I visited the purchasing office of the state vocational colleges. Their training workshops need a six-axis, floor-mounted industrial arm for loading lathes and mills, gluing and deburring. The tender is a framework for 500 arms a year, and price weighs most.

What they ask for:

- Payload 10 kg, reach 1,422 mm to the wrist centre. The centre of gripper and part may lie 100 mm ahead of the tool face and 80 mm off its axis.
- Repeatability ±0.05 mm.
- At least 180°/s at base, shoulder and elbow, 300°/s in forearm roll and wrist bend, 500°/s at the tool. Base swing at least 300°, wrist bend at least 120° each way.
- Mass 130 kg. Height under 1.4 m with the upper arm upright and the forearm level, to pass the workshop doors.
- The foot stands on a 450 × 380 mm plate; connections may overhang at the rear. Four M16 bolts on 290 × 280 mm, two 12 mm pins 236 mm apart and 30 mm ahead of the front bolts.
- Tool face: 63 h7 outside, 25 H7 recess, four M6 and a 6 H7 pin hole on a 50 mm circle.
- Our existing cabinet runs it from 220 V single phase: six servo drives, 3.65 kW of motors in all.
- IP65, against coolant and grinding dust.
- 16 signal lines (30 V, 0.5 A) and one 8 mm air line at 0.5 MPa, ending near the root of the forearm.
- Every axis holds its load when power fails.
- The mains are off for eight weeks each summer. Positions must survive that, and a battery change too.
- Trainees make mistakes. A full-speed, fully loaded overrun of the base swing may cost one cheap piece, no more.

To win, works cost has to stay below €7,500 without the cabinet.

We have our own machining, sheet metal, welding, paint and assembly, and regular suppliers of forgings, extrusions, mouldings, sand and die castings, gears, rubber goods and drive parts.

# The design

**What 10 kg at full stretch asks of each joint**

I put J2 150 mm ahead of J1 and 440 mm above the floor, J3 600 mm further up, and the wrist centre 660 mm ahead of J3 and 125 mm above it. Reach is 150 + 600 + √(660² + 125²) = 1,421.7 mm. The elbow's top stands 195 mm above J3, so the height is 440 + 600 + 195 = 1,235 mm. An upper arm longer than 765 mm would break the 1.4 m limit.

The tool face lies 87 mm ahead of the wrist centre, so the load's centre is √(187² + 80²) = 203 mm away from it. That gives 98 N × 0.203 m = 20 N·m at J4 and J5, and 8 N·m at J6. At J2 the load brings 98 × (1.272 + 0.203) = 145 N·m. The arm beyond J2, an estimated 40 kg centred 0.63 m out, adds 247 N·m. That makes 392 N·m at rest, and about 145 N·m at J3 by the same sum.

**Six drives inside 3.65 kW**

The motors are 1,200, 1,200, 750, 200, 200 and 100 W, which uses the cabinet's allowance exactly. Planetary gearboxes would be cheaper, but one arc minute of play at J2 moves the wrist 0.37 mm. J1 to J3 therefore get cycloidal reducers, and J4 to J6 the lighter strain wave units.

- J1 lifts no weight. It turns about 55 kg·m². Its reducer allows 1,225 N·m at peak, but the castings beyond it only 890, which give up to 16 rad/s², and full speed in 0.22 s.
- J2: 121 to 1, 412 N·m rated against an estimated 392. If the arm's real mass bears that out, a spring balancer isn't needed; it would cost money and mass.
- J3: 121 to 1, 167 N·m against 145.
- J4: 83 to 1 with its belt, 34 N·m against about 21 with the wrist's own weight.
- J5: 92 to 1, 24 N·m against 21.
- J6: 50 to 1, 10 N·m against 8.

The design speeds are 200°/s for J1 to J3, 375°/s for J4 and J5, and 600°/s for J6. J5's motor is the nearest to its limit, at 5,770 of 6,000 rpm.

**Cables through a base that turns 340°**

A motor in line with J1 would block the middle, and an outside loop would have to wrap round the base. So the J1 motor stands to one side. Its 29-tooth pinion drives a 99-tooth gear on a hollow reducer, 111 to 1 in all. A steel sleeve carries the harness up the middle, with acetal bushes of 32 mm bore in both mouths.

At J2 and J3, hollow reducers would hide the cables too, but they are larger and dearer. The cost aim decides for two outside loops in corrugated conduit. J4 is hollow, and an acetal tube of 24 mm bore guards the leads there.

**Wrist motors in the fork**

With the J5 and J6 motors in the elbow, concentric shafts would fill the hollow J4. I put both motors across the wrist fork, with short belts. Moving these 1.6 kg forward costs J2 about 7 N·m. J6 gets its drive through a shaft on the J5 axis and a pair of mitre gears.

**A forearm that overloads its reducer's bearing**

The J4 unit's own bearing allows 258 N·m of tilt. Forearm and load bring about 115 N·m at rest, but an estimated 360 N·m at the full peaks of the J1 to J3 reducers, which a stop by the brakes can still bring. A larger unit would enlarge the whole elbow. Instead a second crossed roller bearing, 70 × 90 × 10 mm, sits in the neck. Its spacer is ground to suit, so that the two bearings don't push on each other. Unit, bearing, spacer and sleeve then stay together as a set.

**A stop that may be spent**

Stretched and loaded at 200°/s, the arm carries ½ × 55 × 3.49² = 335 J. The geared rotor brings that to an estimated 450 J. A 3 mm buffer can't take it, and a rigid stop would pass the blow into the castings. So a bolted S355 block under the turret has a tongue 16 mm thick and 22 mm wide, which bends over a cast post on the base. At its yield of 345 MPa in 22 mm plate, a 45° bend takes 345 × 22 × 16²/4 × 0.785 = 381 J; hardening of the steel has to supply the rest. The block is then replaced.

**Iron below, aluminium above**

Base and turret are ductile iron: cheap, stiff, and no weight on J2 or J3. Aluminium would help the mass target, but the cost aim decides for the base; the turret can't stay iron, as the check below shows. Everything beyond J2 that is cast is A356.

All ten castings are sand cast, because iron can't be die cast and 500 a year wouldn't repay dies for the aluminium. That asks for 1.5° of draft on most faces, 2 mm of stock on machined faces and openings for the cores. The upper arm's walls are 7 mm, growing to 18 mm at J2 and 15 mm at J3, where the hub recesses open the section. Most of the elbow's walls are 5 mm, but its floor, which passes the forearm's load to J3, is 10 mm.

Plates and brackets are laser cut, and bent where needed. Shafts, rings and the tool flange are turned. The J1 gears are hobbed and case-hardened. Motors, reducers, belts, pulleys, mitre gears, bearings and seals are bought.

**Coolant out, position in**

Foam gaskets of 1.5 mm under sheet covers and rubber ones of 1.2 mm under cast covers are squeezed to 1 mm. O-rings close the cycloidal reducers' faces, and lip seals the turning joints.

Every motor has a brake and a multi-turn encoder. Two lithium C cells of 8.5 Ah back up the encoders through a diode each. They sit in screw-cap holders in the rear panel and are changed one at a time, so the count stays.

**Building and reaching it**

The turret is built with the J1 reducer and set on the base, and the carrier is screwed from inside through the floor opening. J1's motor follows, then J2's reducer and motor, the upper arm, the elbow, the forearm tube and the finished wrist. Each J2 and J3 motor seat is bored in one set-up with its reducer's seat. The harness is pulled in plugs first, before the covers close. Hatches under the belt covers reach the wrist motors' plugs. Changing the J1 reducer means unbolting the arm from the floor.

**Check against the brief**

The model that follows doesn't have the changes to turret, J1 gear pair and stops below yet; all must be settled before its release.

- Payload: to be tested. By the estimates every joint holds it at rest within its rating, but J2 has only 5 % to spare, which isn't proof. The masses beyond J2 have to be summed from the model, and the arm lightened or balanced if they and the load bring more than 412 N·m. At the reducers' full peaks, upper arm and elbow are estimated at 53 and 55 MPa, where the casting endures about 60. A sand casting needs a factor of 1.5, so the drives hold J1 to J3 to 40/55 = 73 % of their peaks, which is 890, 748 and 299 N·m; J1 then takes 0.22 s to full speed. A stop by the brakes alone can bring more: J2's brake gives up to 1,450 N·m, where its reducer's peak is 1,029. What reaches reducers, J4 bearings and castings then has to be worked out before the test.
- Reach: met, 1,421.7 mm, which rounds to 1,422.
- Repeatability: to be tested. The J1 gear pair has 0.16 mm of play, which is 0.09 mm at full reach when the swing reverses. That nearly fills the band of 0.10 mm before the other joints add their part, so the pair needs less play, by closer teeth or a J1 motor seat that can be shifted.
- Speeds: met by motor speed on all axes. Lifting the full load at full stretch takes 392 N·m × 3.14 rad/s = 1,230 W at J2 before losses, more than its motor's 1,200 W, so only briefly.
- Swing and bend: met, 340° and 140° each way. The fork clears a tool as wide as the flange; a wider gripper may touch it sooner.
- Mass: missed. The links add up to about 138 kg, the price of the iron. The turret, with over 20 kg of iron, must be cast in A356 too: 13 kg so replaced save 8 kg, and the rest leaves room for thicker walls. Walls and threads have to be worked out anew, at some cost.
- Height: met, 1,235 mm.
- Foot: met, 400 × 335 mm, with the bolts and pins as given. The connector box overhangs it at the rear, as allowed.
- Tool face: met as given.
- Motor power: met, 3,650 W.
- IP65: to be tested.
- User lines: met, 18 signal lines and the air line, ending on the elbow's side.
- Holding without power: met. The J2 brake holds 12 × 121 = 1,450 N·m against 392, J3 387 against 145, and J6, the closest, 16 against 8.
- Eight weeks without mains: to be tested. The battery change is met by the second cell.
- Base overrun: missed. The tongue bends at up to 65 kN, 126 mm from J1, and so stops arm and rotor with up to 8,190 N·m. The arm's share, 335/450 of that, is 5 times the J1 reducer's peak and would bring the upper arm to some 260 MPa, past its yield of about 165 and its strength of about 230. A softer stop has to be worked out, for which the swing has 20° to spare each way. J2 and J3 have buffers for a slow overrun only, and J4 to J6 rely on software limits. J2 and J3 need stops that hold at full speed and load, lest the arm break through and strike someone.
- Works cost: not costed. Sand castings, iron below, outside cable loops and the missing balancer serve it, but whether it stays below €7,500 must be worked out from suppliers' prices and our own hours before release.

design.py (build123d, millimetres) builds the pieces and their assembly, and ends with product, the parts list, where each made piece names the folder of its shop programs. Its other words: bodies: what moves as one, the first standing still; joins: how the copies of a body hold; joints: a tree, each at 0 in the pose drawn; couples: gears, screws, belts and cables; cables: drawn only; order: each copy with the way it comes from, and how far; show: about six seconds of the product at work; stands: false if it is held, hung or bolted down; mounted: what a wall, door or bench holds; yearly: how many are made in a year; spec: the ratings, loads, sizes and flows of such a product; drives: what moves each axis; tools: tool points with their payload; unit: two parts of one bought reducer or screw; tolerances: datums, sizes and fits that matter, by piece. Part 1 of 6:

FILE: design.py
"""Six-axis floor-mounted industrial arm: 10 kg payload, 1422 mm reach."""
import math
from bisect import bisect
from functools import cache
from itertools import accumulate
from typing import NamedTuple

from build123d import *


# ---------------------------------------------------------------- axes
SHOULDER_X, SHOULDER_Z = 150, 440  # J2 ahead of J1, and above the floor
UPPER_ARM = 600  # J2 to J3
ELBOW_RISE = 125  # J3 to the forearm's axis
FOREARM = 660  # J3 to the wrist centre
WRIST = 87  # wrist centre to the flange face
AT_BASE = Location()
AT_SHOULDER = Pos(SHOULDER_X, 0, SHOULDER_Z)
AT_ELBOW = AT_SHOULDER * Pos(0, 0, UPPER_ARM)
AT_WRIST = AT_ELBOW * Pos(FOREARM, 0, ELBOW_RISE)
UP, DOWN, NEAR, FAR, FRONT, REAR = (Vector(v) for v in ((0, 0, 1), (0, 0, -1), (0, -1, 0), (0, 1, 0), (1, 0, 0), (-1, 0, 0)))

# ---------------------------------------------------------------- shop standards
DRAFT = 1.5  # degrees, on all sand castings
STOCK = 2  # on cast faces that are machined
LEAD = 0.5  # lead-in chamfer of seats and spigots
EDGE_BREAK = 0.3  # cut edges that a hand meets are broken so much, by a chamfer mill or by tumbling; they are drawn sharp
PILOT_PLAY = 0.04  # off the diameter of a spigot; half of it off those of the motors and the tool flange
RING_GRIP, JOURNAL_GRIP = 0.02, 0.01  # off the diameter of a bearing's seat, K7; onto that of a journal, k5
RING_PLAY = 0.02  # one ring of each bearing slides, so that nothing is pressed through the balls
RING_NIP = 0.02  # off the room of a ring that is clamped between two pieces which also seat on each other
PITCH = {3: 0.5, 4: 0.7, 5: 0.8, 6: 1, 8: 1.25, 10: 1.5, 12: 1.75, 14: 2}
CLEAR = {3: 3.4, 4: 4.5, 5: 5.5, 6: 6.6, 8: 9, 10: 11, 14: 15.5}
HEAD = {3: (5.5, 2.5), 4: (7, 3), 5: (8.5, 4), 6: (10, 5), 8: (13, 6), 10: (16, 8), 14: (21, 12)}  # ISO 4762: head, key
CORD, GROOVE_DEPTH, GROOVE_WIDTH = 2, 1.55, 2.8  # O-rings in a face
GASKET_GAP, FOAM_T, RUBBER_T = 1, 1.5, 1.2  # under every cover; foam under sheet is squeezed 33 %, rubber under castings 17 %
POINT = 0.3  # height of a drill's point, in diameters
ZERO_NOTCH, GAUGE_PIN = (10, 9, 12), 4  # for mastering: width, depth and length of a notch for the gauge key; pins of the wrist's gauges
FROM_BELOW = (Align.CENTER, Align.CENTER, Align.MIN)


# ---------------------------------------------------------------- drawing aids
def level(z, x=0, y=0):
    return Plane(origin=(x, y, z), x_dir=FRONT, z_dir=UP)


def side(y, x=0, z=0):
    """A plane that faces the near side; its own x and y are x and z."""
    return Plane(origin=(x, y, z), x_dir=FRONT, z_dir=NEAR)


def station(x, y=0, z=0):
    """A plane that faces forward; its own x and y are y and z."""
    return Plane(origin=(x, y, z), x_dir=FAR, z_dir=FRONT)


def over(plane):
    """The same plane, turned over about its own x."""
    return Plane(origin=plane.origin, x_dir=plane.x_dir, z_dir=-plane.z_dir)


def polar(radius, angle):
    return radius * math.cos(math.radians(angle)), radius * math.sin(math.radians(angle))


def slope(angle):
    return math.tan(math.radians(angle))


def circle_of(diameter, count, start=0):
    return [polar(diameter / 2, start + 360 * k / count) for k in range(count)]


def corners(x, y):
    return [(x, y), (-x, y), (-x, -y), (x, -y)]


def moved_by(points, x, y):
    return [(p[0] + x, p[1] + y, *p[2:]) for p in points]


def outline(points, radius=0, inset=0):
    """A polygon with round corners; a point's third number is its own radius. inset moves all edges inward."""
    if sum(a[0] * b[1] - a[1] * b[0] for a, b in zip(points, [*points[1:], points[0]])) < 0:
        points = points[::-1]
    flat = [Vector(p[0], p[1]) for p in points]
    arcs = []
    for before, corner, after, given in zip(flat[-1:] + flat, flat, flat[1:] + flat[:1], points):
        a, b = (corner - before).normalized(), (after - corner).normalized()
        corner += UP.cross(a + b) * (inset / (1 + a.dot(b)))
        r = given[2] if len(given) > 2 else radius
        r = r and max(r - inset * math.copysign(1, a.cross(b).Z), min(r, 3))
        half = math.radians(a.get_angle(b)) / 2
        arcs.append((corner - a * r * math.tan(half), corner + (b - a).normalized() * r * (1 / math.cos(half) - 1), corner + b * r * math.tan(half)))
    edges = []
    for arc, following in zip(arcs, arcs[1:] + arcs[:1]):
        if arc[0] != arc[2]:
            edges.append(Edge.make_three_point_arc(*arc))
        edges.append(Edge.make_line(arc[2], following[0]))
    return Face(Wire(edges))


def half_section(*steps):
    """Half the section of a round piece about Z, from (diameter, z) pairs."""
    return Face(Wire.make_polygon([(d / 2, 0, z) for d, z in steps]))


def round_body(plane, *steps):
    return plane * Solid.revolve(half_section(*steps), 360, Axis.Z)


def drafted(plane, face, height, edge=0, draft=DRAFT):
    """A cast prism that narrows away from its plane; edge rounds its free end."""
    solid = Solid.extrude_taper(face, UP * height, draft)
    if edge:
        solid = solid.fillet(edge, solid.faces().sort_by(Axis.Z)[-1].edges())
    return plane * solid


def across(points, radius, near, far, edge=0, parting=0, draft=DRAFT):
    """A cast prism of a side outline, drafted from the parting to y = near and y = far."""
    halves = [drafted(side(parting), outline(points, radius), parting - near, edge, draft)] if near < parting else []
    if far > parting:
        halves.append(drafted(over(side(parting)), outline([(p[0], -p[1], *p[2:]) for p in points], radius), far - parting, edge, draft))
    return halves[0].fuse(halves[1]) if len(halves) > 1 else halves[0]


def upright(points, radius, height, draft=DRAFT):
    """A cast prism of a plan outline, drafted up and down from z = 0."""
    half = drafted(Plane.XY, outline(points, radius), height, draft=draft)
    return half.fuse(half.mirror(Plane.XY))


def blended(a, b, radius, where=lambda point: True):
    """Two cast bodies as one, with a fillet where they meet."""
    joined = a.fuse(b).clean().solid()
    return joined.fillet(radius, [edge for edge in new_edges(a, b, combined=joined) if where(edge.center())])


def sector(inner, outer, start, end, radius=2):
    middle = (start + end) / 2
    bulge = 1 / math.cos(math.radians(end - middle) / 2)
    return [(*polar(inner, start), radius), (*polar(outer, start), radius), (*polar(outer * bulge, middle), outer / 2), (*polar(outer, end), radius), (*polar(inner, end), radius), (*polar(inner * bulge, middle), inner / 2)]


def limb_section(x, half, low, high, mid, n_low, n_high):
    """A limb's outline across X: widest at mid, as full below and above as n says (2 an ellipse, 6 nearly square), with draft."""
    edges = []
    for top, power in ((high - mid, n_high), (low - mid, n_low)):
        lean = math.tan(math.radians(DRAFT)) * abs(top)
        turns = [k * math.pi / 400 for k in range(401)]
        rise = [abs(math.sin(t)) ** (2 / power) if 0 < k < 400 else 0 for k, t in enumerate(turns)]
        fine = [Vector(x, (half - lean * r) * math.copysign(abs(math.cos(t)) ** (2 / power), math.cos(t)), mid + top * r) for t, r in zip(turns, rise)]
        run = [0, *accumulate((b - a).length for a, b in zip(fine, fine[1:]))]
        spots = [(bisect(run, s := run[-1] * k / 16) - 1, s) for k in range(1, 16)]
        points = [fine[0], *(fine[i] + (fine[i + 1] - fine[i]) * ((s - run[i]) / (run[i + 1] - run[i])) for i, s in spots), fine[-1]]
        ways = [Vector(0, -lean, way * top).normalized() * (run[-1] / 16) for way in (1, -1)]
        edges.append(Edge.make_spline(points, ways, parameters=list(range(17)), scale=False))
    return Wire(edges)


def evened(rows, count):
    """Rows at even steps of their first number, on curves that never overshoot the given ones."""
    rates = [[(v - u) / (b[0] - a[0]) for u, v in zip(a, b)] for a, b in zip(rows, rows[1:])]
    slopes = [rates[0], *([2 * p * q / (p + q) if p * q > 0 else 0 for p, q in zip(a, b)] for a, b in zip(rates, rates[1:])), rates[-1]]
    out = []
    for i in range(count):
        x = rows[0][0] + (rows[-1][0] - rows[0][0]) * i / (count - 1)
        k = min(bisect([r[0] for r in rows], x), len(rows) - 1) - 1
        h = rows[k + 1][0] - rows[k][0]
        t = (x - rows[k][0]) / h
        out.append([(1 + 2 * t) * (1 - t) ** 2 * a + t * (1 - t) ** 2 * h * p + t * t * (3 - 2 * t) * b + t * t * (t - 1) * h * q for a, b, p, q in zip(rows[k], rows[k + 1], slopes[k], slopes[k + 1])])
    return out


def cushion(points, radius, stations, wall=0, lean=0, about=(0, 0)):
    """A crowned body over an outline in XY, through (height, inset) stations; its crown tips by lean about a point."""
    top = stations[-1][0]
    sections = [Pos(*about, h * (1 - wall / top)) * Rot(lean * h / top, 0, 0) * Pos(-about[0], -about[1]) * outline(points, radius, inset + wall).outer_wire() for h, inset in stations]
    return Solid.make_loft(sections)


def crown(height, inset, fullness, draft=DRAFT, count=9):
    """Stations along a quarter superellipse, with draft at its foot."""
    turns = [math.radians(80) * k / (count - 1) for k in range(count)]
    rises = [math.sin(t) / math.sin(turns[-1]) for t in turns]
    lean = height * math.tan(math.radians(draft))
    bend = [1 - (1 - math.sin(t) ** fullness) ** (1 / fullness) for t in turns]
    return [(height * r, lean * r + (inset - lean) * b / bend[-1]) for r, b in zip(rises, bend)]


class Holes(NamedTuple):
    """Like holes whose mouths lie on a plane that faces out of the metal.
    kind: drill (through), blind, tap (blind thread), thread (through), ream, bore (flat floor), seat (a fitting bore with a lead-in)."""
    plane: Plane
    spots: list
    d: float
    depth: float
    kind: str = "drill"
    fine: float = 0

    @property
    def pitch(self):
        return self.fine or PITCH[self.d]

    @property
    def core(self):
        """Diameter and depth of the drill that goes first."""
        if self.kind in ("tap", "thread"):
            return round(self.d - self.pitch + 0.01, 1), self.depth + 3 * self.pitch
        return (self.d - (0.2 if self.d <= 13 else 0.5), self.depth + 1.5) if self.kind == "ream" else (self.d, self.depth)

    def places(self, above=0):
        return [self.plane.location * Pos(x, y, above) for x, y in self.spots]

    def threads(self):
        return [{"male": False, "d": self.d, "pitch": self.pitch, "from": p.position, "to": (p * Pos(0, 0, -self.depth)).position} for p in self.places()]


CENTRE = [(0, 0)]


def cut(*groups):
    """Takes holes out of the piece that is being built."""
    tools = []
    for holes in groups:
        d, depth, (core, drilled) = holes.d, holes.depth, holes.core
        mouth = [(d + 2 * LEAD, 0), (d, -LEAD)] if holes.kind == "seat" else [(d, 0)]
        floor = [(core, -depth), (core, -drilled), (0, -drilled - POINT * core)] if holes.kind in ("tap", "ream") else [(0, -depth - POINT * d * (holes.kind == "blind"))]
        tool = Solid.revolve(half_section((0, 0), *mouth, (d, -depth), *floor), 360, Axis.Z)
        tools += [place * tool for place in holes.places()]
    add(tools, mode=Mode.SUBTRACT)


def groove_sides(bore):
    return bore - 0.6, bore - 0.6 + 2 * GROOVE_WIDTH


def o_ring_groove(plane, bore):
    inner, outer = groove_sides(bore)
    return round_body(plane, (inner, 0), (inner, -GROOVE_DEPTH), (outer, -GROOVE_DEPTH), (outer, 0))


def zero_notch(plane):
    """A notch for the gauge key, in a rim at the plane's origin; the plane's x points out of the rim."""
    width, depth, length = ZERO_NOTCH
    return plane * Solid.extrude(outline(corners(depth, width / 2), width / 2 - 0.01), DOWN * length)


def on_rim(plane, radius, angle):
    return Plane(plane.location * Rot(0, 0, angle) * Pos(radius, 0))


class Key(NamedTuple):
    """A parallel key DIN 6885 A, with the depths of its seat in the shaft and its way in the hub"""
    width: float
    length: float
    seat: float
    way: float


LARGE_KEY, SMALL_KEY, SLIM_KEY, MITRE_KEY = Key(6, 22, 3.5, 2.8), Key(4, 16, 2.5, 1.8), Key(3, 16, 1.8, 1.4), Key(3, 10, 1.8, 1.4)  # shafts of 8 take 3 x 3, as on servo motors


# ---------------------------------------------------------------- servo motors: flange face on z = 0, shaft down, plugs toward -x
class Servo(NamedTuple):
    frame: float
    length: float  # to the encoder cap
    cap: tuple  # diameter, length
    flange: float
    pilot: tuple  # diameter, length
    pcd: float
    screw: int
    shaft: tuple  # diameter, length from the flange face
    shoulder: float  # where the gear or the pulley seats
    key: Key
    rotor: tuple  # diameter, length
    watts: int
    top_speed: int
    torque: float
    brake: float
    grams: int

    @property
    def spots(self):
        return circle_of(self.pcd, 4, 45)

    @property
    def end(self):
        return self.length + self.cap[1]


BIG = Servo(126, 157, (88, 46), 14, (110, 4), 145, 8, (22, 55), 12, LARGE_KEY, (68, 50), 1200, 4500, 5.7, 12, 8300)
MIDDLE = Servo(80, 102, (66, 23), 8, (70, 3), 90, 6, (19, 35), 6, LARGE_KEY, (42, 44), 750, 6000, 2.39, 3.2, 2900)
SMALL = Servo(60, 74, (40, 18), 7, (50, 3), 70, 4, (11, 25), 4, SMALL_KEY, (29, 26), 200, 6000, 0.64, 1.5, 1100)
TINY = Servo(40, 74, (24, 18), 5, (30, 2.5), 46, 3, (8, 25), 4, SLIM_KEY, (19, 30), 100, 6000, 0.32, 0.32, 520)
OIL_SEALS = {BIG: (25, 40, 7), MIDDLE: (22, 35, 7)}  # on the shafts that run in a reducer's grease
END_SCREW = 6  # in the ends of those shafts
POWER_SOCKET, ENCODER_SOCKET = (-82, 94), (-47, 183)  # on the large motors: x of the socket's face, z
TIE_BOLTS, TIE_BOLT, TIE_RIB, CAP_COLLAR = corners(37.5, 50), 5, (13, 126), (94, 6)  # their round bodies are held by bolts in four ribs: diameter, top
LARGEST_PACK = 110  # diameter of their stators
PLUG_THREAD = (23, 1, 10)  # of the coupling nut: diameter, pitch, length
PLUG_REACH, PLUG_D, PLUG_MOUTH = 66, 34, 32  # socket to the elbow's middle; barrel; elbow's middle to the cable's mouth
LEAD_PLUG, LEAD_CONTACTS = (11, 20, 9), [(6, 8, 5), (-6, 6, 5)]  # on the smaller motors; its two unlike inserts: y, length, width


# ---------------------------------------------------------------- cycloidal reducers: case seat on z = 0, output up
class Cycloid(NamedTuple):
    flange: tuple  # diameter, thickness
    spigot: tuple  # diameter, length under the seat
    nose: float  # top of the case
    carrier: tuple  # diameter, output face
    bore: float
    pcd: float
    count: int
    screw: int
    output: list
    output_screw: int
    rings: tuple  # bores of the O-rings in the case, and in the carrier outside and inside its screws
    ports: list  # for grease, in the carrier's face
    dowel: list  # likewise, for the pin that clocks it
    ratio: float
    rated: int
    peak: int
    grams: tuple  # case, carrier, input

    @property
    def spots(self):
        return circle_of(self.pcd, self.count, 180 / self.count)


def two_groups(x, y, middle):
    return [(-x, y), (0, middle), (x, y), (x, -y), (0, -middle), (-x, -y)]


J1_UNIT = Cycloid((217, 51), (176, 8), 51, (150, 58), 62, 198, 12, 8, [polar(58, a + b) for a in (0, 120, 240) for b in (-24, 0, 24)], 10, (179, 138, 70), [polar(53, 300)], [polar(58, 60)], 32.5, 490, 1225, (6300, 7200, 1100))
J2_UNIT = Cycloid((190, 24), (160, 16), 38, (130, 45), 24, 176, 16, 8, two_groups(28, 38, 40), 14, (161, 116, 30), [(47, 12)], [(-47, 0)], 121, 412, 1029, (3300, 5700, 300))
J3_UNIT = Cycloid((145, 20), (122, 12), 33, (104, 40), 24, 136, 12, 6, two_groups(20.5, 32, 34.5), 10, (123, 93, 30), [(33, 16)], [(-36, 0)], 121, 167, 412, (1300, 3170, 230))
PORT_D, PORT_RING = 8, 12  # a grease port and the bore of its O-ring
J1_SINK = 7.5  # counterbores of the J1 case screws
CARRIER_PIN = (8, 20)


# ---------------------------------------------------------------- strain wave units: housing seat on z = 0, output up
class Wave(NamedTuple):
    flange: tuple  # diameter, from, to
    rear: tuple  # diameter, end
    front: tuple  # diameter, end
    out: tuple  # diameter, face
    shaft: tuple  # diameter, end
    pcd: float
    count: int
    screw: int
    out_pcd: float
    out_count: int
    out_screw: int
    size: int
    ratio: int
    rated: int
    peak: int
    grams: tuple  # housing, output, input

    @property
    def spots(self):
        return circle_of(self.pcd, self.count, 180 / self.count)

    @property
    def output(self):
        return circle_of(self.out_pcd, self.out_count, 180 / self.out_count)


J4_UNIT = Wave((110, 0, 9), (90, -27.5), (90, 17), (76, 21), (35, -33.5), 102, 12, 4, 57, 12, 4, 25, 50, 39, 98, (1350, 520, 230))  # its own bearing allows 258 N m of tilt
J5_UNIT = Wave((76, -7, 0), (46, -11), (60, 19), (50, 27), (8, -32.5), 68, 12, 3, 27, 6, 5, 17, 100, 24, 54, (480, 330, 50))
J6_UNIT = Wave((79, 0, 8), (48, -10), (62, 31), (46, 35), (8, -28), 71, 8, 4, 36, 6, 4, 17, 50, 16, 34, (400, 280, 18))
J4_BORE, J4_INPUT_D, J4_INPUT_SCREWS = 29, 42, circle_of(35.5, 6)
J4_DOWEL, J5_DOWEL, J5_SPIGOT = [polar(28.5, 90)], [polar(21.5, 180)], (16, 5)  # in and on the outputs
OUTPUT_PIN, OUTPUT_PIN_SEAT = (4, 10), 6  # pressed so deep into the piece that an output carries, on the bench: no press force passes a reducer
OUT_THREAD = 9.5  # depth of the threads in an output
OUT_SEAL, INPUT_STEP, INPUT_NOSE = (4, 3), 4, 12  # lip seal round an output: over its diameter, width; an input shaft's journals: over its diameter, reach into the output

# ---------------------------------------------------------------- base
FOOT_LENGTH, FOOT_HEIGHT, FOOT_CORNER = 400, 18, 28
FOOT_WIDTH = 335
RELIEF, PAD_X, PAD_Y = 4, 107, 106  # the foot stands on four pads
BASE_PARTING = 9  # also the underside of the connector box
BELL = [(14, 177.5, 160), (69, 169, 153), (109, 158, 144), (149, 143, 133), (170, 133, 126), (183, 124, 120), (191, 116, 114.5), (198, 111, 111)]  # z, half length, half width
BASE_WALL = 8
BASE_TOP, BASE_TOP_D, BASE_CEILING, BASE_BLEND = 196, 226, 174, 10
BOX_REAR, BOX_TOP, BOX_DROP, BOX_KNEE = -244, 183, 10, -170
BOX_HALF = (120, 98)  # half width at the bottom and at the top
BOX_OPENING = (78, 32, 150)  # half width, from, to
FLOOR_OPENING, FLOOR_COVER_D, FLOOR_SEAT, FLOOR_COVER_T = 256, 288, 8, 2
POST_ROOT, POST_SHOULDER, POST_TOP = 180, 240, 245  # J1 stop post: above its shoulder it narrows to a ridge, which leaves the stop block room to bend
POST_REAR, POST_FRONT, POST_PAD = (-163, -144), -116, (-128, 228)  # x at its root and its top; x at its top; the buffers' middle
STOP_RADIUS, STOP_TAPER, POST_WEDGE = 126, 15, 9  # post and stop block meet flat: degrees by which their flanks lean, and widen outward
POST_HALF, POST_RIDGE = 8.5, 3  # half thickness on that radius, at the shoulder and at the top
POST_KNEE, POST_FLARE = -140, 50  # behind the stop block's way it widens to a rib: x, degrees
POST_FOOT, POST_SPREAD = 206, (6, 16)  # below this its foot spreads into the bell and the roof of the box: forward, and to each side
J1_SEAT = 250
J1_PLANE = over(level(J1_SEAT))
CARRIER_Z = J1_SEAT - J1_UNIT.carrier[1]
SLEEVE_D, SLEEVE_BORE, SLEEVE_PILOT, SLEEVE_FLANGE, SLEEVE_TOP = 40, 34, 44, (74, 7), 333
SLEEVE_RING = 47  # bore of the O-ring over its flange
BUSH_D, BUSH_BORE, BUSH_LENGTH = 35, 32, 18  # acetal, in both mouths of the sleeve, where the harness bears
BUSH_GRIP, BUSH_FLARE = 0.08, (1.4, 2.5)  # the upper one is pressed onto a shoulder, under the neck's seal; its flare: over the bore, long
BUSH_COLLAR, BUSH_NOSE, BUSH_PLAY = (46, 2.5), (41, 5), 0.2  # the lower one lies loose, shut in by its collar, and its flared nose stands out past all steel
KEEPER_T = 2  # the ring under that collar, on the sleeve's own screws
ANCHOR_HOLES = Holes(level(FOOT_HEIGHT), corners(145, 140), 18, FOOT_HEIGHT)  # M16 floor bolts on 290 x 280
ANCHOR_FACES = Holes(level(FOOT_HEIGHT + 1), ANCHOR_HOLES.spots, 32, 2.5, "bore")
LOCATING_HOLES = Holes(over(level(0)), [(175, 118), (175, -118)], 12, FOOT_HEIGHT + 1, "ream")
JACK_HOLES = Holes(level(FOOT_HEIGHT), corners(180, 146), 12, FOOT_HEIGHT, "thread")
FLOOR_RECESS = Holes(over(level(0)), CENTRE, FLOOR_COVER_D + 2, FLOOR_SEAT, "bore")
FLOOR_SCREWS = Holes(over(level(FLOOR_SEAT)), circle_of(274, 6, 30), 4, 8.5, "tap")
CEILING_FACE = Holes(over(level(BASE_CEILING - STOCK - 1)), CENTRE, 142, STOCK + 1, "bore")
CARRIER_SEAT = Holes(level(BASE_TOP), CENTRE, J1_UNIT.carrier[0], BASE_TOP - CARRIER_Z, "seat")
CARRIER_HOLES = Holes(over(level(BASE_CEILING)), J1_UNIT.output, CLEAR[10], CARRIER_Z - BASE_CEILING)
CARRIER_DOWEL = Holes(level(CARRIER_Z), [(x, -y) for x, y in J1_UNIT.dowel], CARRIER_PIN[0], CARRIER_PIN[1] / 2, "ream")
DRAIN_Z, DRAIN_Y, DRAIN_BOSS = 184, 125.5, (11, 14, 155, 194)  # J1's old grease leaves under the reducer, on the far side; boss: half width, half depth, from, to
DRAIN_PORT = Holes(level(CARRIER_Z), [(x, -y) for x, y in J1_UNIT.ports], PORT_D, CARRIER_Z - DRAIN_Z, "blind")
DRAIN_PLUG = Holes(over(side(DRAIN_Y, DRAIN_PORT.spots[0][0], DRAIN_Z)), CENTRE, 10, 11, "tap", 1)
DRAIN_WAY = Holes(DRAIN_PLUG.plane, CENTRE, PORT_D, DRAIN_Y - DRAIN_PORT.spots[0][1], "blind")
SLEEVE_SEAT = Holes(level(CARRIER_Z), CENTRE, SLEEVE_PILOT, CARRIER_Z - BASE_CEILING, "seat")
SLEEVE_SCREWS = Holes(over(level(BASE_CEILING)), circle_of(60, 4, 45), 5, 9, "tap")
PANEL_SCREWS = Holes(over(station(BOX_REAR)), [(s * y, -z) for s in (1, -1) for y, z in ((103, 21), (94, 92), (85, 161))], 5, 9.5, "tap")
EARTH_AT = (-218, 41)
BOX_LEAN = math.degrees(math.atan2(BOX_HALF[0] - BOX_HALF[1], BOX_TOP - BASE_PARTING))
EARTH_HOLE = Holes(Plane(side(-BOX_HALF[0], EARTH_AT[0], BASE_PARTING).location * Rot(-BOX_LEAN, 0, 0)), [(0, EARTH_AT[1] - BASE_PARTING)], 5, 7.5, "tap")  # for the site's earth strap
EARTH_SCREW = Holes(CARRIER_HOLES.plane, [polar(58, 180)], 5, 8.5, "tap")  # for the inlet's earth wire
BASE_TIE_SCREW = Holes(over(level(BASE_CEILING - STOCK)), [(-88, 16)], 6, 10, "tap")
J1_ZERO_HOLE = Holes(level(POST_TOP), [(-125, 0)], GAUGE_PIN, 8, "ream")  # a stepped gauge pin goes in through the notch of the turret's pointer when J1 is at zero
# Each trunk of the harness ends in two slim plugs, one behind the other. With its latch, the last plug needs a bore of 30.3 beside
# all the other lines in the J1 sleeve, and one of 27 beside those in an M32 hole.
HARNESS_PLUG, BLOCK_EAR = (12, 18, 16), (9, 12, 3)  # wide, high, long; ears of a socket block
BASE_BLOCK, BASE_BLOCK_PLUGS = (116, 30, 24), 8  # the harness plugs in here, behind the rear panel
BASE_BLOCK_PLANE = Plane(origin=(-144, 0, 49), x_dir=NEAR, z_dir=REAR)


def ear_spots(block):
    return [(s * (block[0] + BLOCK_EAR[0]) / 2, 0) for s in (1, -1)]


def post_half(x, z):
    """Half the thickness of the stop post, up to its shoulder."""
    return POST_HALF + (POST_SHOULDER - z) * slope(STOP_TAPER) - (x + STOP_RADIUS) * slope(POST_WEDGE)


def post_flank(way):
    """The seat of a buffer; way is 1 on the far side."""
    x, z = POST_PAD
    return Plane(origin=(x, way * post_half(x, z), z), x_dir=(1, -way * slope(POST_WEDGE), 0), z_dir=(slope(POST_WEDGE), way, slope(STOP_TAPER)))


BASE_BLOCK_SCREWS = Holes(BASE_BLOCK_PLANE, ear_spots(BASE_BLOCK), 4, 8.5, "tap")

# rear panel: its own z points out of the box, x toward the near side
PANEL_T = 4
PANEL = [(-113, 11), (113, 11), (93, 171), (-93, 171)]
PANEL_PLANE = Plane(origin=(BOX_REAR - GASKET_GAP, 0, 0), x_dir=NEAR, z_dir=REAR)
PANEL_SPOTS = [(-y, -z) for y, z in PANEL_SCREWS.spots]
INLET_Z, INLET_CUTOUT, INLET_HOLES = 92, (35, 86), corners(16, 51.5)  # heavy-duty connector, size 16 B
AIR_INLET, AIR_THREAD = (50, 50), 14
CELL_D, CELL_LENGTH, CELL_SPOTS = 26, 50, [(-52, 115), (-52, 69)]  # two C cells in screw-cap holders, changed from outside one at a time
HOLDER_THREAD, HOLDER_BACK, HOLDER_COLLAR, HOLDER_TOP, HOLDER_CONTACT = (32, 1.5), -44, 4, 14, 2  # from the panel's outer face
BOARD_PLUGS, BOARD_PIN_PITCH = (9, 18), 2.5  # its four sockets: two poles for each cell, three for each encoder lead, so that neither fits the other's
BOARD_SIZE, BOARD_AT, BOARD_HOLES, BOARD_T = (44, 62), (50, 108), corners(17.5, 26.5), 1.6
STANDOFF_D, BOARD_STANDOFF = 4.2, (12, 5)  # blind clinch standoffs M3: barrel; length and thread
BOARD_RISE = BOARD_STANDOFF[0] - PANEL_T

# ---------------------------------------------------------------- turret
RING_D, RING_TOP, DECK_D, DECK_Z = 222, 290, 182, 323
GEAR_MODULE, PINION_TEETH, GEAR_TEETH, BACKLASH = 1.5, 29, 99, 0.08
MOTOR_BEARING = 100  # of the J1 motor, round J1 from the front
J1_MOTOR_AT = polar(GEAR_MODULE * (PINION_TEETH + GEAR_TEETH) / 2, MOTOR_BEARING)
J1_MOTOR_Z, MOTOR_PAD_EDGE = 340, 29
J1_MOTOR_PLANE = level(J1_MOTOR_Z, *J1_MOTOR_AT)
MOTOR_PAD = [(0, 69, 313, 345.5), (162, 65, 318, 342)]  # y, half width, from, to
PINION_CASE = [(0, 42, 259, 330), (112, 37, 263, 328), (132, 24, 268, 326)]  # likewise
GEAR_Z, GEAR_WIDTH, GEAR_PILOT, GEAR_BORE, GEAR_SCREWS = 288, 16, (54, 4), 44, circle_of(68, 6)
GEAR_ROOM_D, GEAR_ROOM_TOP, PINION_ROOM_D, PINION_ROOM_FLOOR = 164, 309, 52, 274
GEAR_BEARING, GEAR_BEARING_Z = (50, 65, 7), 311
GEAR_FLOAT, GEAR_SEAT_STEP = 1, 1  # room over that bearing's floating outer ring; the step from its seat to the seal's
GEAR_SEAT_TOP = GEAR_BEARING_Z + GEAR_BEARING[2] + GEAR_FLOAT
SLEEVE_SEAL, SLEEVE_SEAL_Z = (40, 52, 7), 323
NECK_D, NECK_BORE, NECK_TOP = 53, 43, 347  # the harness comes up through it
J2_SEAT_Y, J2_MOTOR_Y = -40, 25
J2_PLANE = side(J2_SEAT_Y, SHOULDER_X, SHOULDER_Z)
J2_MOTOR_PLANE = Plane(origin=(SHOULDER_X, J2_MOTOR_Y, SHOULDER_Z), x_dir=UP, z_dir=FAR)
SHOULDER_D, SHOULDER_ROOM_D = 203, 126
WEB = [(-88, 312), (-19, 409, 400), (85, 515), (168, 440), (168, 331), (112, 270), (90, 270), (90, 312)]
WEB_HALF, RIM_Y = 12, (-46, 13)
RIM = [(-101, 307), (-21, 414, 500), (82, 522), (91, 511), (-10, 403, 480), (-80, 307)]
RIM_FOOT = [(106, 296), (89, 323, 60), (80, 360, 100), (80, 430), (140, 430), (140, 296)]  # radius, z: the cone runs on up into the rib
WINDOW = [(-55, 322), (8, 401), (39, 401), (53, 383), (53, 322)]
BUTTRESS = [[(48, 296), (62, 398), (150, 400), (166, 328), (106, 284)], [(62, 296), (83, 356), (100, 338), (112, 326), (84, 292)]]  # at the parting and at its near face
BUTTRESS_Y = -62
RIM_CORNER = [(22, 439), (64, 490), (64, 439)]  # filled between rim, shoulder and stop, where sand wouldn't stand
LIFTING_BOSS = [(52, 480), (58, 527), (96, 527), (96, 480)]
STOP_LUG, POINTER = [(92, 247), (92, 276), (137, 276), (137, 247)], [(-105, 251), (-105, 270), (-130, 255), (-130, 251)]
POINTER_HALF, J1_ZERO = 10, on_rim(over(level(POINTER[0][1])), 127, 180)  # its notch lies along the radius, so the gauge pin sets only the angle
# A crash at full speed, stretched and with 10 kg, brings 450 J. The tongue of the J1 stop block takes that by bending some 45 degrees over the
# post's shoulder, at 45 to 65 kN, and is then renewed. At every height the post bears 2.5 times that before it would bend.
STOP_BLOCK, STOP_TONGUE = (22, 64, 10), (16, 34, 3.5)  # its foot; the tongue's thickness, length and root radius
STOP_HAUNCH = (17, 2)  # the foot thickens toward the tongue: from y, by so much
STOP_LUG_HALF, STOP_GROOVE, STOP_SCREW_Y = 56, 16, 24
J2_STOP_RADII, J2_STOP_Y, J2_STOPS = (98, 121), -80, [(168, 194), (240, 272)]
J2_ZERO_ANGLE, ZERO_BOSS_HALF = 90, 8  # a key lies in the notches of turret and upper arm when J2 is at zero; degrees
J2_ZERO = on_rim(side(J2_SEAT_Y - STOCK, SHOULDER_X, SHOULDER_Z), J2_STOP_RADII[1], J2_ZERO_ANGLE)
TURRET_BRACKET = [(19, 424), (5, 411), (5, 381), (-2, 381), (-30, 350), (-30, 340), (38, 340), (38, 407), (27, 407), (27, 424)]
TURRET_BRACKET_BEND, TURRET_BRACKET_RISE, TURRET_BRACKET_SLOTS, TURRET_BRACKET_HOLES = 397, 26, [(-9, 363), (12, 363)], [(-21, 346), (29, 346)]
TURRET_BRACKET_SHEET, HUB_BRACKET_SHEET = (4, 5.5), (3, 2.5)  # thickness and inner radius of the bends
TURRET_BORES = [
    Holes(J1_PLANE, CENTRE, J1_UNIT.spigot[0], J1_UNIT.spigot[1] + 1, "seat"),
    Holes(over(level(GEAR_ROOM_TOP - 1)), CENTRE, GEAR_BEARING[1] + 9, 2, "bore"),
    Holes(over(level(GEAR_ROOM_TOP + 1)), CENTRE, GEAR_BEARING[1] + RING_PLAY, GEAR_SEAT_TOP - GEAR_ROOM_TOP - 1, "seat"),
    Holes(over(level(GEAR_SEAT_TOP)), CENTRE, GEAR_BEARING[1] - 5, GEAR_SEAT_STEP, "bore"),
    Holes(over(level(GEAR_SEAT_TOP + GEAR_SEAT_STEP)), CENTRE, SLEEVE_SEAL[1], SLEEVE_SEAL_Z + SLEEVE_SEAL[2] - GEAR_SEAT_TOP - GEAR_SEAT_STEP, "seat"),
    Holes(over(level(SLEEVE_SEAL_Z + SLEEVE_SEAL[2])), CENTRE, NECK_BORE, NECK_TOP + 2 - SLEEVE_SEAL_Z - SLEEVE_SEAL[2], "bore"),
]
J1_CASE_SCREWS = Holes(J1_PLANE, J1_UNIT.spots, 8, 13.5, "tap")
STOP_SCREWS = Holes(J1_PLANE.offset(-STOP_GROOVE), [(STOP_RADIUS, s * STOP_SCREW_Y) for s in (1, -1)], 8, STOP_LUG[1][1] - J1_SEAT - STOP_GROOVE, "thread")
STOP_GROOVE_PLAN = [(109, -STOP_BLOCK[1] / 2), (150, -STOP_BLOCK[1] / 2), (150, STOP_BLOCK[1] / 2), (109, STOP_BLOCK[1] / 2)]
J1_MOTOR_SEAT = Holes(J1_MOTOR_PLANE, CENTRE, BIG.pilot[0], BIG.pilot[1] + 1, "seat")
PINION_ROOM = Holes(J1_MOTOR_PLANE, CENTRE, PINION_ROOM_D, J1_MOTOR_Z - PINION_ROOM_FLOOR, "bore")
J1_MOTOR_SCREWS = Holes(J1_MOTOR_PLANE, BIG.spots, 8, 13, "tap")
J2_FACE = Holes(J2_PLANE.offset(25), CENTRE, J2_UNIT.flange[0] + 6, 25, "bore")
J2_CASE_SEAT = Holes(J2_PLANE, CENTRE, J2_UNIT.spigot[0], J2_UNIT.spigot[1] + 1, "seat")
J2_CASE_SCREWS = Holes(J2_PLANE, J2_UNIT.spots, 8, 18, "tap")
J2_MOTOR_FACE = Holes(J2_MOTOR_PLANE.offset(STOCK + 1), CENTRE, SHOULDER_D, STOCK + 1, "bore")
J2_MOTOR_SEAT = Holes(J2_MOTOR_PLANE, CENTRE, BIG.pilot[0], J2_MOTOR_Y - 3, "seat")  # right through its wall, so that it is cut in line with the reducer's seat
J2_MOTOR_SCREWS = Holes(J2_MOTOR_PLANE, BIG.spots, 8, 13, "tap")
# The loop round J2 begins at a bracket on the motor's face. Its own y points along the conduit, near the middle of the arm's range
CONDUIT_BRACKET_AT, CONDUIT_BRACKET_TURN, CONDUIT_RISE = (112, -26), -50, 36  # above J2 and behind it; degrees; from the face to the conduit's axis
CONDUIT_BRACKET_PLANE = Plane(J2_MOTOR_PLANE.location * Pos(CONDUIT_BRACKET_AT) * Rot(0, 0, CONDUIT_BRACKET_TURN))
CONDUIT_BRACKET_FOOT = [(24, 0, 0), (24, -20), (-9, -53), (-40, -27), (-40, 0, 0)]
CONDUIT_BRACKET_UPRIGHT = [(24, 0, 0), (24, 60, 22), (-17, 60, 22), (-40, 14, 5), (-40, 0, 0)]
CONDUIT_BRACKET_SCREWS = Holes(CONDUIT_BRACKET_PLANE, [(-10, -40), (-31, -22)], 6, 13.5, "tap")
BRACKET_SCREWS = Holes(side(-WEB_HALF), [(14, 413), (22, 418)], 4, 10, "tap")
LIFTING_FACE = Holes(level(LIFTING_BOSS[1][1]), [(72, 0)], 26, 1.5, "bore")  # for an eyebolt DIN 580 M10
LIFTING_HOLE = Holes(LIFTING_FACE.plane.offset(-LIFTING_FACE.depth), LIFTING_FACE.spots, 10, 22, "tap")
J2_GREASE = Holes(J2_MOTOR_PLANE, [(0, 74)], 10, 10, "tap", 1)
J2_GREASE_WAY = Holes(J2_MOTOR_PLANE, J2_GREASE.spots, 6, 49)
J1_GREASE = Holes(level(DECK_Z + 1.5), [(-45, -56), (24, -68)], 10, DECK_Z + 2 - GEAR_ROOM_TOP, "thread", 1)

# ---------------------------------------------------------------- upper arm: origin on J2
ARM_FACE_Y, ARM_RIM_Y, ARM_PARTING, ARM_BACK_Y, ARM_FLOOR_Y, ARM_WALL = -85, -81, -108, -88, -107, 7
ARM_ROWS = [(0, 85, -153, 3.6), (10, 84.4, -153.2, 3.6), (25, 81, -156, 3.7), (45, 73.5, -161, 3.9), (65, 66, -167, 4.2), (90, 62, -172, 4.2), (130, 59.5, -174, 3.4), (200, 57, -174, 2.8), (300, 54, -174.5, 2.8), (420, 52, -172.5, 2.8),
            (490, 52, -166, 2.8), (530, 53, -158, 2.9), (555, 55.5, -150.5, 3.2), (575, 59.5, -146, 3.5), (590, 62.3, -144.3, 3.6), (UPPER_ARM, 63, -144, 3.6)]  # z, half width, near face, fullness
# Where the recesses open the section it is fuller and its walls are thicker: the J1 reducer's peak torque would give under 55 MPa, the drive's limit gives under 40, and cast A356-T6 endures 60.
ARM_ROOM = [(95, 18), (130, 16), (185, ARM_WALL), (445, ARM_WALL), (500, 13), (525, 15)]  # z, wall
HUB_FLANGES, HUB_FLANGE_Y = [(0, 186), (UPPER_ARM, 138)], -118  # z, diameter
LOWER_RECESS = (67, 25, [(-52, 52), (-39, 82), (-17, 111), (19, 128), (42, 112), (52, 69)])  # radius, angle where it leaves the circle, its tongue
UPPER_RECESS = (50, -15, [(-44, -38), (-40, -60), (-32, -81), (-13, -89), (13, -76), (33, -45)])
ARM_RIBS = [(0, 93, 150, (74, 90, 106)), (UPPER_ARM, 74, 120, (253, 262, 271))]  # they fan out from each hub: its z, from radius, to radius, angles
ARM_RIB, ARM_RING, ARM_RING_ARCS = (5, 11), (6, 7), [(20, 60), (120, 160)]  # thickness and height; the lower recess's wall runs on as a ridge beside the bracket
ARM_PADS, ARM_PAD_SIZE = [(214, -178), (391, -178)], (42, 18)  # z, face
J2_LUG, J2_LUG_Y, J3_LUG_Y = (77.5, 102.5), -56, -65
J3_STOP_RADII, J3_STOP_Y, J3_STOPS, J3_LUG = (80, 97), -82, [(62, 90), (17, 47)], (256.5, 290.5)
J3_ZERO_ANGLE = 278
ARM_ZEROS = [on_rim(over(side(J2_LUG_Y)), J2_STOP_RADII[1], -J2_ZERO_ANGLE), on_rim(over(side(J3_LUG_Y, 0, UPPER_ARM)), J3_STOP_RADII[1], -J3_ZERO_ANGLE)]
# The brackets on the hubs and on the turret take the ties of the user's own cables.
HUB_BRACKET = [(-21, -16), (21, -16), (29, -4), (29, 6), (26, 57), (-26, 57), (-29, 6), (-29, -4)]
HUB_BRACKET_RISE, HUB_BRACKET_FOOT, HUB_BRACKET_HOLES, HUB_BRACKET_Y = 32, [(13, -10), (-13, -10)], [(21, 26), (-21, 26)], -109
HUB_BRACKET_PLANES = [Plane(origin=(1, HUB_BRACKET_Y, 72), x_dir=REAR, z_dir=NEAR), side(HUB_BRACKET_Y, -5, UPPER_ARM - 52)]
HUB_BRACKET_SCREWS = [Holes(plane, HUB_BRACKET_FOOT, 4, 9.5, "tap") for plane in HUB_BRACKET_PLANES]
HUB_BRACKET_FACES = [Holes(plane.offset(STOCK + 1), HUB_BRACKET_FOOT, 14, STOCK + 1, "bore") for plane in HUB_BRACKET_PLANES]
ARM_SEAT_Y = ARM_FLOOR_Y + STOCK  # under the washers of the hub screws
HUBS = [(0, J2_UNIT, (15, 24, 2.5)), (UPPER_ARM, J3_UNIT, (10.5, 18, 1.6))]  # z, reducer, hardened washer ISO 7092 under its screws
HUB_FACES = [Holes(over(side(ARM_RIM_Y + 5, 0, z)), CENTRE, diameter + 2, 5, "bore") for z, diameter in HUB_FLANGES]
HUB_SEATS = [Holes(over(side(ARM_RIM_Y, 0, z)), CENTRE, unit.carrier[0], ARM_RIM_Y - ARM_FACE_Y, "seat") for z, unit, _ in HUBS]
HUB_HOLES = [Holes(side(ARM_SEAT_Y, 0, z), unit.output, CLEAR[unit.output_screw], ARM_FACE_Y - ARM_SEAT_Y) for z, unit, _ in HUBS]
HUB_DOWELS = [Holes(over(side(ARM_FACE_Y, 0, z)), [(x, -y) for x, y in unit.dowel], CARRIER_PIN[0], CARRIER_PIN[1] / 2, "ream") for z, unit, _ in HUBS]
ARM_FIXTURE = Holes(over(side(ARM_FACE_Y, 0, UPPER_ARM)), J3_UNIT.output[1::3], CLEAR[14], 5, "blind")  # room for the heads of two hold-down screws
HUB_SPOT_FACES = [Holes(side(ARM_FLOOR_Y - 5, 0, z), unit.output, washer[1] + 1, STOCK + 5, "bore") for z, unit, washer in HUBS]
HUB_GREASE = [Holes(side(ARM_SEAT_Y, 0, z), unit.ports, 10, ARM_FACE_Y - ARM_SEAT_Y, "thread", 1) for z, unit, _ in HUBS]
HUB_GREASE_FACES = [Holes(side(ARM_FLOOR_Y - 5, 0, z), unit.ports, 18, STOCK + 5, "bore") for z, unit, _ in HUBS]
ARM_PAD_HOLES = Holes(side(ARM_PADS[1][1], 0, ARM_PADS[1][0]), [(12.5, 0), (-12.5, 0)], 5, 7.5, "tap")
CONDUIT_D, FITTING_THREAD, FITTING_BOSS = 28.5, (32, 1.5, 10), 44  # corrugated conduit NW 23 round the loops at J2 and J3
FITTING_LENGTH, FITTING_SOCKET, FITTING_BORE = 28, 18, 26
GROMMET_HOLE, GROMMET_D, GROMMET_LIP, CABLE_GRIP = 20, 27, 3, 0.5  # every way through rubber is so much under its cable
TRUNK_LANES = [(10, polar(5.3, 90)), (8, polar(6.2, 220)), (8, polar(6.2, 320))]  # power, signal and air in a conduit: diameter, place
J3_LANES = [(5.5, (3.5, 0)), (4.5, (-3.5, 0))]  # likewise the leads of the J3 motor in their grommet
SLEEVE_LANES = [*zip((8, 5, 8, 5), (polar(10, 150 - 60 * k) for k in range(4))), (10, (0, 0)), (8, polar(10, 210)), (8, polar(10, 270))]  # those of J1 and J2, then the trunk
ARM_CABLE_Z, ARM_CABLE_WALL = (200, 410), (-86, -95)
ARM_CABLE_HOLES = Holes(over(side(ARM_CABLE_WALL[0])), [(0, -z) for z in ARM_CABLE_Z], FITTING_THREAD[0], 12, "thread", FITTING_THREAD[1])
ARM_EARTH = Holes(over(side(-156, 0, ARM_CABLE_Z[0])), CENTRE, 5, 8.5, "tap")  # inside, reached through the lower cable hole

# ---------------------------------------------------------------- elbow: origin on J3
J3_SEAT_Y, J3_MOTOR_Y = ARM_FACE_Y + J3_UNIT.carrier[1], 3
J3_PLANE = side(J3_SEAT_Y)
J3_MOTOR_PLANE = Plane(origin=(0, J3_MOTOR_Y, 0), x_dir=DOWN, z_dir=FAR)
ELBOW_HUB_D, ELBOW_ROOM_D = 158, 64
ELBOW_FRONT, ELBOW_ROOF, ELBOW_FLOOR = 134, 187, 66
ELBOW = [(-50, 98, 5), (-22, ELBOW_ROOF, 14), (ELBOW_FRONT, ELBOW_ROOF, 14), (ELBOW_FRONT, ELBOW_FLOOR, 14), (-25, ELBOW_FLOOR, 8)]
ELBOW_NEAR, ELBOW_FAR, ELBOW_LEAN = crown(61, 24, 2.6), crown(108, 14, 7, 2.2), 3
ELBOW_WALL, ELBOW_FRONT_WALL, ELBOW_FLOOR_WALL = 5, 14, 10
ELBOW_HAUNCH = [(-62, 110), (-22, 73), (-62, ELBOW_FLOOR)]  # y, z: it fills the floor's near corner inside, where the side wall overhangs the J3 seat
GUSSET, GUSSET_BLEND = [(-36, 66), (-28, 80), (116, 70), (74, 0), (0, 0)], 8  # the fillet runs all round its root
SEAM_AT, SEAM_ANGLE = (-31, 101), 42  # of the elbow cover
SEAM = Plane(Pos(SEAM_AT[0], 0, SEAM_AT[1]) * Rot(0, -SEAM_ANGLE, 0))
COVER_WALL, COVER_SEAT = 4, 6
ELBOW_GASKET = [(-16, 0, 300), (-11.5, 108, 16), (122, 105.5, 18), (128, 0, 100), (124, -56.5, 40), (-13, -61, 30)]
ELBOW_COVER_SCREWS = Holes(SEAM, [(0, -26), (0, 91), (107, -22), (107, 91)], 4, 8, "tap")
SIDE_PLATE, SIDE_PLATE_R, SIDE_PLATE_Y, SIDE_PLATE_T = [(15, 128), (70, 180), (110, 180), (110, 85), (67, 85), (15, 109)], 11, -65, 5
SIDE_PLATE_SCREWS = Holes(side(SIDE_PLATE_Y), [(23, 118), (102, 172), (102, 93)], 4, 8.5, "tap")
USER_SOCKET, USER_GLAND, USER_AIR = ((79, 146), 32), ((46, 121), 20), ((84, 105), AIR_THREAD)  # place, thread
SIDE_OPENINGS = [Holes(side(SIDE_PLATE_Y), [at], d + 4, 32, "bore") for at, d in (USER_SOCKET, USER_GLAND, USER_AIR)]
TOP_PAD_X, TOP_PAD_Z, TOP_PAD_HALF = (77.5, 102.5), 194, (6, 46)
TOP_PAD_HOLES = Holes(level(TOP_PAD_Z), [(x, y) for x in TOP_PAD_X for y in (40, -40)], 5, 7.5, "tap")
J4_NECK_D, J4_NECK_END, J4_RIM_D = 104, 149.5, 121
J4_SEAT_X, J4_WALL = 117, 14  # the reducer lies sunk behind the neck
J4_PLANE = station(J4_SEAT_X, 0, ELBOW_RISE)
J3_ZERO = on_rim(side(J3_SEAT_Y - STOCK), J3_STOP_RADII[1], J3_ZERO_ANGLE)
J4_ZERO = Holes(station(ELBOW_FRONT - 1.5, 0, ELBOW_RISE), [(72, 0)], GAUGE_PIN, 8, "ream")  # a gauge bridges it and the like hole in the J4 hub
J3_FACE = Holes(J3_PLANE.offset(20), CENTRE, J3_UNIT.flange[0] + 7, 20, "bore")
J3_CASE_SEAT = Holes(J3_PLANE, CENTRE, J3_UNIT.spigot[0], J3_UNIT.spigot[1] + 1, "seat")
J3_CASE_SCREWS = Holes(J3_PLANE, J3_UNIT.spots, 6, 16.5, "tap")
J3_MOTOR_FACE = Holes(J3_MOTOR_PLANE.offset(STOCK + 1), CENTRE, 116, STOCK + 1, "bore")
J3_MOTOR_SEAT = Holes(J3_MOTOR_PLANE, CENTRE, MIDDLE.pilot[0], J3_MOTOR_Y - J3_SEAT_Y - J3_CASE_SEAT.depth + 1, "seat")  # right through, and bored in line with the reducer's seat
J3_MOTOR_SCREWS = Holes(J3_MOTOR_PLANE, MIDDLE.spots, 6, 13.5, "tap")
J3_GREASE = Holes(J3_MOTOR_PLANE, [(49, 0)], 10, 10, "tap", 1)

J3_GREASE_WAY = Holes(J3_MOTOR_PLANE, J3_GREASE.spots, 6, 37)
NECK_SEAT = Holes(station(ELBOW_FRONT, 0, ELBOW_RISE), CENTRE, J4_UNIT.flange[0] + 3, 7.5, "seat")
J4_RECESS = Holes(NECK_SEAT.plane, CENTRE, J4_UNIT.flange[0] + 1, ELBOW_FRONT - J4_SEAT_X, "bore")
J4_SEAT = Holes(J4_PLANE, CENTRE, J4_UNIT.rear[0], J4_WALL + 1, "seat")
J4_CASE_SCREWS = Holes(J4_PLANE, J4_UNIT.spots, 4, 9.2, "tap")
ELBOW_INLET, J3_LEAD_INLET = over(side(112, 42, 105)), over(side(112, -2, 103))  # the harness enters here, and the leads of the J3 motor leave
ELBOW_CABLE_HOLE = Holes(ELBOW_INLET, CENTRE, FITTING_THREAD[0], 13, "thread", FITTING_THREAD[1])
J3_LEAD_HOLE = Holes(J3_LEAD_INLET, CENTRE, GROMMET_HOLE, 13, "bore")
FLOOR_PAD_Z = ELBOW_FLOOR + ELBOW_FLOOR_WALL + 2
JUNCTION, JUNCTION_AT, JUNCTION_PLUGS = (52, 30, 24), (15, 2, FLOOR_PAD_Z), 4  # the harness plugs in here, on a pad of the floor
JUNCTION_SCREWS = Holes(level(JUNCTION_AT[2], *JUNCTION_AT[:2]), ear_spots(JUNCTION), 4, 8.5, "tap")
TIE_STRAP, TIE_HEAD, TIE_EYE = (7.6, 1.6), (7.6, 12.8, 11.8), (6.4, 2.2)  # cable tie with a screw eye: width, thickness; head; hole, thickness
WRIST_LEAD, WRIST_BUNDLE = 4.5, 11  # the four leads of J5 and J6, which twist with J4


def tie_middle(bundle):
    """Where the bundle passes, along y, from the seat of the eye."""
    return TIE_EYE[0] + TIE_HEAD[0] + bundle / 2, (bundle + TIE_STRAP[1] + TIE_HEAD[2]) / 2


ELBOW_TIE_SCREW = Holes(level(ELBOW_RISE - tie_middle(WRIST_BUNDLE)[1]), [(32, -tie_middle(WRIST_BUNDLE)[0])], 6, 10, "tap")  # holds them on the axis of J4

# P-clip of the air tube, drawn shut; the tube runs along its y, and its screw lies toward +x
CLIP_D = 8  # diameter of the cable, pipe or hose that it holds
CLIP_W = 12  # width of the steel band
CLIP_T = 0.8  # thickness of the band
CLIP_LINER = 1.5  # thickness of the rubber under the band
CLIP_BEND = 1.5  # inner radius of the upper leg's bend
CLIP_HOLE = 5.3  # screw hole
CLIP_HX = 12.5  # from the bundle's axis to the screw
CLIP_END = 18.5  # from the bundle's axis to the legs' end
CLIP_RUN = 4.7  # straight rubber on the lower leg
CLIP_ARC = 281  # how far the rubber goes round the loop
CLIP_WIDE = 14.4  # width over the rubber
CLIP_HEIGHT, CLIP_LEGS, CLIP_WASHER = CLIP_D / 2 + CLIP_LINER + CLIP_T, 2 * CLIP_T + 0.2, (5.3, 10, 1)  # the tube's axis; both legs; ISO 7089 M5
AIR_CLIP_SCREW, AIR_CLIP_TURN = Holes(level(FLOOR_PAD_Z), [(54, -11)], 5, 10, "tap"), 220  # it holds the air tube low and behind the J4 belt, 55 from its union

# belts: HTD 3M, 9 wide
BELT_PITCH, BELT_WIDTH, BELT_BACK, BELT_LAND = 3, 9, 0.8, 0.38
PULLEY_HUB, PULLEY_FLANGE, PULLEY_FACE = 8, 1.2, 10.3
PULLEY_LENGTH = PULLEY_FACE + 2 * PULLEY_FLANGE  # without its hub
J4_PULLEYS, J5_PULLEYS, J6_PULLEYS = (36, 60), (26, 24), (24, 24)  # on the motor, driven
J4_BELT, J5_BELT, J6_BELT = 85, 110, 144  # teeth


def belt_centres(teeth, small, large):
    spare = (teeth - (small + large) / 2) * BELT_PITCH
    return (spare + math.sqrt(spare**2 - 2 * ((large - small) * BELT_PITCH / math.pi) ** 2)) / 4


PLATE_T, SLOT_TRAVEL = 4, 3  # slotted motor plates
J4_BELT_ANGLE, J4_PLATE_X, J4_PULLEY_X = 15, 74.5, 76
J4_MOTOR_AT = polar(belt_centres(J4_BELT, *J4_PULLEYS), J4_BELT_ANGLE)
J4_MOTOR_PLANE = Plane(origin=(J4_PLATE_X - PLATE_T, J4_MOTOR_AT[0], ELBOW_RISE + J4_MOTOR_AT[1]), x_dir=FAR, z_dir=REAR)
J4_PLATE, J4_PLATE_SLOTS = [(-30, -30), (30, -30), (30, -17), (46, -17), (46, 17), (30, 17), (30, 30), (-30, 30)], [(39, 9), (39, -9)]
J4_PLATE_SCREWS = Holes(J4_MOTOR_PLANE.offset(-PLATE_T), J4_PLATE_SLOTS, 5, 10, "tap")
J4_PLATE_FACES = Holes(J4_MOTOR_PLANE, J4_PLATE_SLOTS, 16, PLATE_T, "bore")

# ---------------------------------------------------------------- forearm: round pieces about their own z, which points forward
HUB_FROM, HUB_TO, FLANGE_D = 150.5, 167, 97  # the blue J4 hub, from J3
TUBE_SPIGOT, TUBE_BORE, TUBE_FLANGE, TUBE_LENGTH = (66, 4), 58, 9, 257
TUBE_D, TUBE_CONE, TUBE_END_D = (70, 74), (23, 36), 95  # at the root and at the wrist
TUBE_RIBS, TUBE_DOWEL = (12, 8), [polar(41, 90)]
ROOT_SCREWS, END_SCREWS = (circle_of(85, count, 180 / count) for count in TUBE_RIBS)
POCKET_WIDTH, POCKET_FLOOR, POCKET_CORNER, ROOT_CORNER = (16, 24), (35.6, 37.4), 5.5, 3.5
HUB_PLANE, TUBE_PLANE = station(HUB_FROM, 0, ELBOW_RISE), station(HUB_TO, 0, ELBOW_RISE)
HUB_LENGTH, HUB_FACE = HUB_TO - HUB_FROM, J4_SEAT_X + J4_UNIT.out[1] - HUB_FROM
# The full peaks of the J1 to J3 reducers, which a stop by the brakes can still bring, tilt the forearm with up to 360 N m, so a second crossed roller bearing in the neck shares that with the reducer's.
# Neither then sees more than 230 N m, and the second alone bears 800 N m at rest. Its sleeve is centred on the reducer's housing, and its inner ring centres the hub.
J4_BEARING, J4_BEARING_SHOULDERS = (70, 90, 10), (76, 85)  # diameters of the shoulders at its inner and outer ring
J4_SLEEVE_D, J4_SLEEVE_FLANGE, J4_SLEEVE_LIP = 94.5, (109, 3), 2
HUB_WEB = (HUB_FACE, HUB_FACE + 12)  # it reaches back through that bearing to the reducer
GUARD_D, GUARD_BORE, GUARD_FLANGE, GUARD_LENGTH, GUARD_SCREWS = 27.5, 24, (46, 3), 80, circle_of(37, 3)
HUB_DRILLING = [
    Holes(level(HUB_WEB[1]), J4_UNIT.output, CLEAR[4], HUB_WEB[1] - HUB_WEB[0]),
    Holes(level(HUB_WEB[1]), GUARD_SCREWS, 3, 8, "tap"),
    Holes(level(HUB_LENGTH), ROOT_SCREWS, 5, HUB_LENGTH, "thread"),
    Holes(level(HUB_LENGTH), TUBE_DOWEL, 4, 7, "ream"),
    Holes(level(HUB_WEB[1]), J4_DOWEL, OUTPUT_PIN[0], HUB_WEB[1] - HUB_WEB[0] + 0.5, "ream"),  # right through
]
HUB_ZERO = Holes(station(FLANGE_D / 2, 0, HUB_LENGTH / 2), CENTRE, GAUGE_PIN, 6, "blind")
TUBE_HOLES = [Holes(plane, spots, CLEAR[5], TUBE_FLANGE + 0.01) for plane, spots in ((over(level(0)), ROOT_SCREWS), (level(TUBE_LENGTH), END_SCREWS))]
TUBE_DOWEL_HOLES = [Holes(over(level(0)), [(x, -y) for x, y in TUBE_DOWEL], 4.2, 6, "blind"), Holes(level(TUBE_LENGTH), TUBE_DOWEL, 4.2, 6, "blind")]  # the pins only clock it

# ---------------------------------------------------------------- wrist: origin on the wrist centre
FORK_REAR = HUB_TO + TUBE_LENGTH - FOREARM
FORK_ROWS = [(-242, 46.5, 46.5, 2), (-231, 50, 48.5, 2.1), (-220, 63, 50.5, 3), (-209, 77, 52, 4.8), (-198, 81.5, 53, 6), (-135, 81.5, 53, 6), (-90, 81.5, 51, 7), (55, 81.5, 51, 7)]  # x, half width, half height, fullness
FORK_SIDE, FORK_GAP, FORK_THROAT, FORK_WAIST = 70, 42, -90.5, (-54, -43)  # the gap widens to the room's width behind the waist
FORK_ROOM = (-212, -95.5, 53, 42)  # from x, to x, half width, half height
J5_RANGE, SCALLOP_D, SCALLOP_REACH = 140, 80, 33.5  # both edges of the throat clear a tool as wide as the flange at the ends of the range
NEAR_NOSE, FAR_NOSE_R = [(-20, 63), (37, 39, 8), (38.5, 0, 200), (37, -38, 8), (-20, -64)], 52
FORK_PAD, FORK_PAD_Z = moved_by(corners(7, 20), -175, 0), 56
FORK_PAD_HOLES = Holes(level(FORK_PAD_Z), [(-175, 12.5), (-175, -12.5)], 5, 7.5, "tap")
NEAR_FLOOR, FAR_FLOOR = -60, 60  # of the belt pockets
NEAR_POCKET = [(-202.5, 32), (29, 32, 28), (29, -32, 28), (-202.5, -32)]
FAR_POCKET = [(-201, 32), (-172, 32), (-163, 41), (-96, 41), (-88, 39), (39, 39, 38.5), (39, -39, 38.5), (-88, -39), (-96, -41), (-163, -41), (-172, -32), (-201, -32)]
J5_MOTOR_X, J6_MOTOR_X = -belt_centres(J5_BELT, *J5_PULLEYS), -belt_centres(J6_BELT, *J6_PULLEYS)
J5_MOTOR_PLANE = Plane(origin=(J5_MOTOR_X, FAR_FLOOR, 0), x_dir=DOWN, z_dir=NEAR)
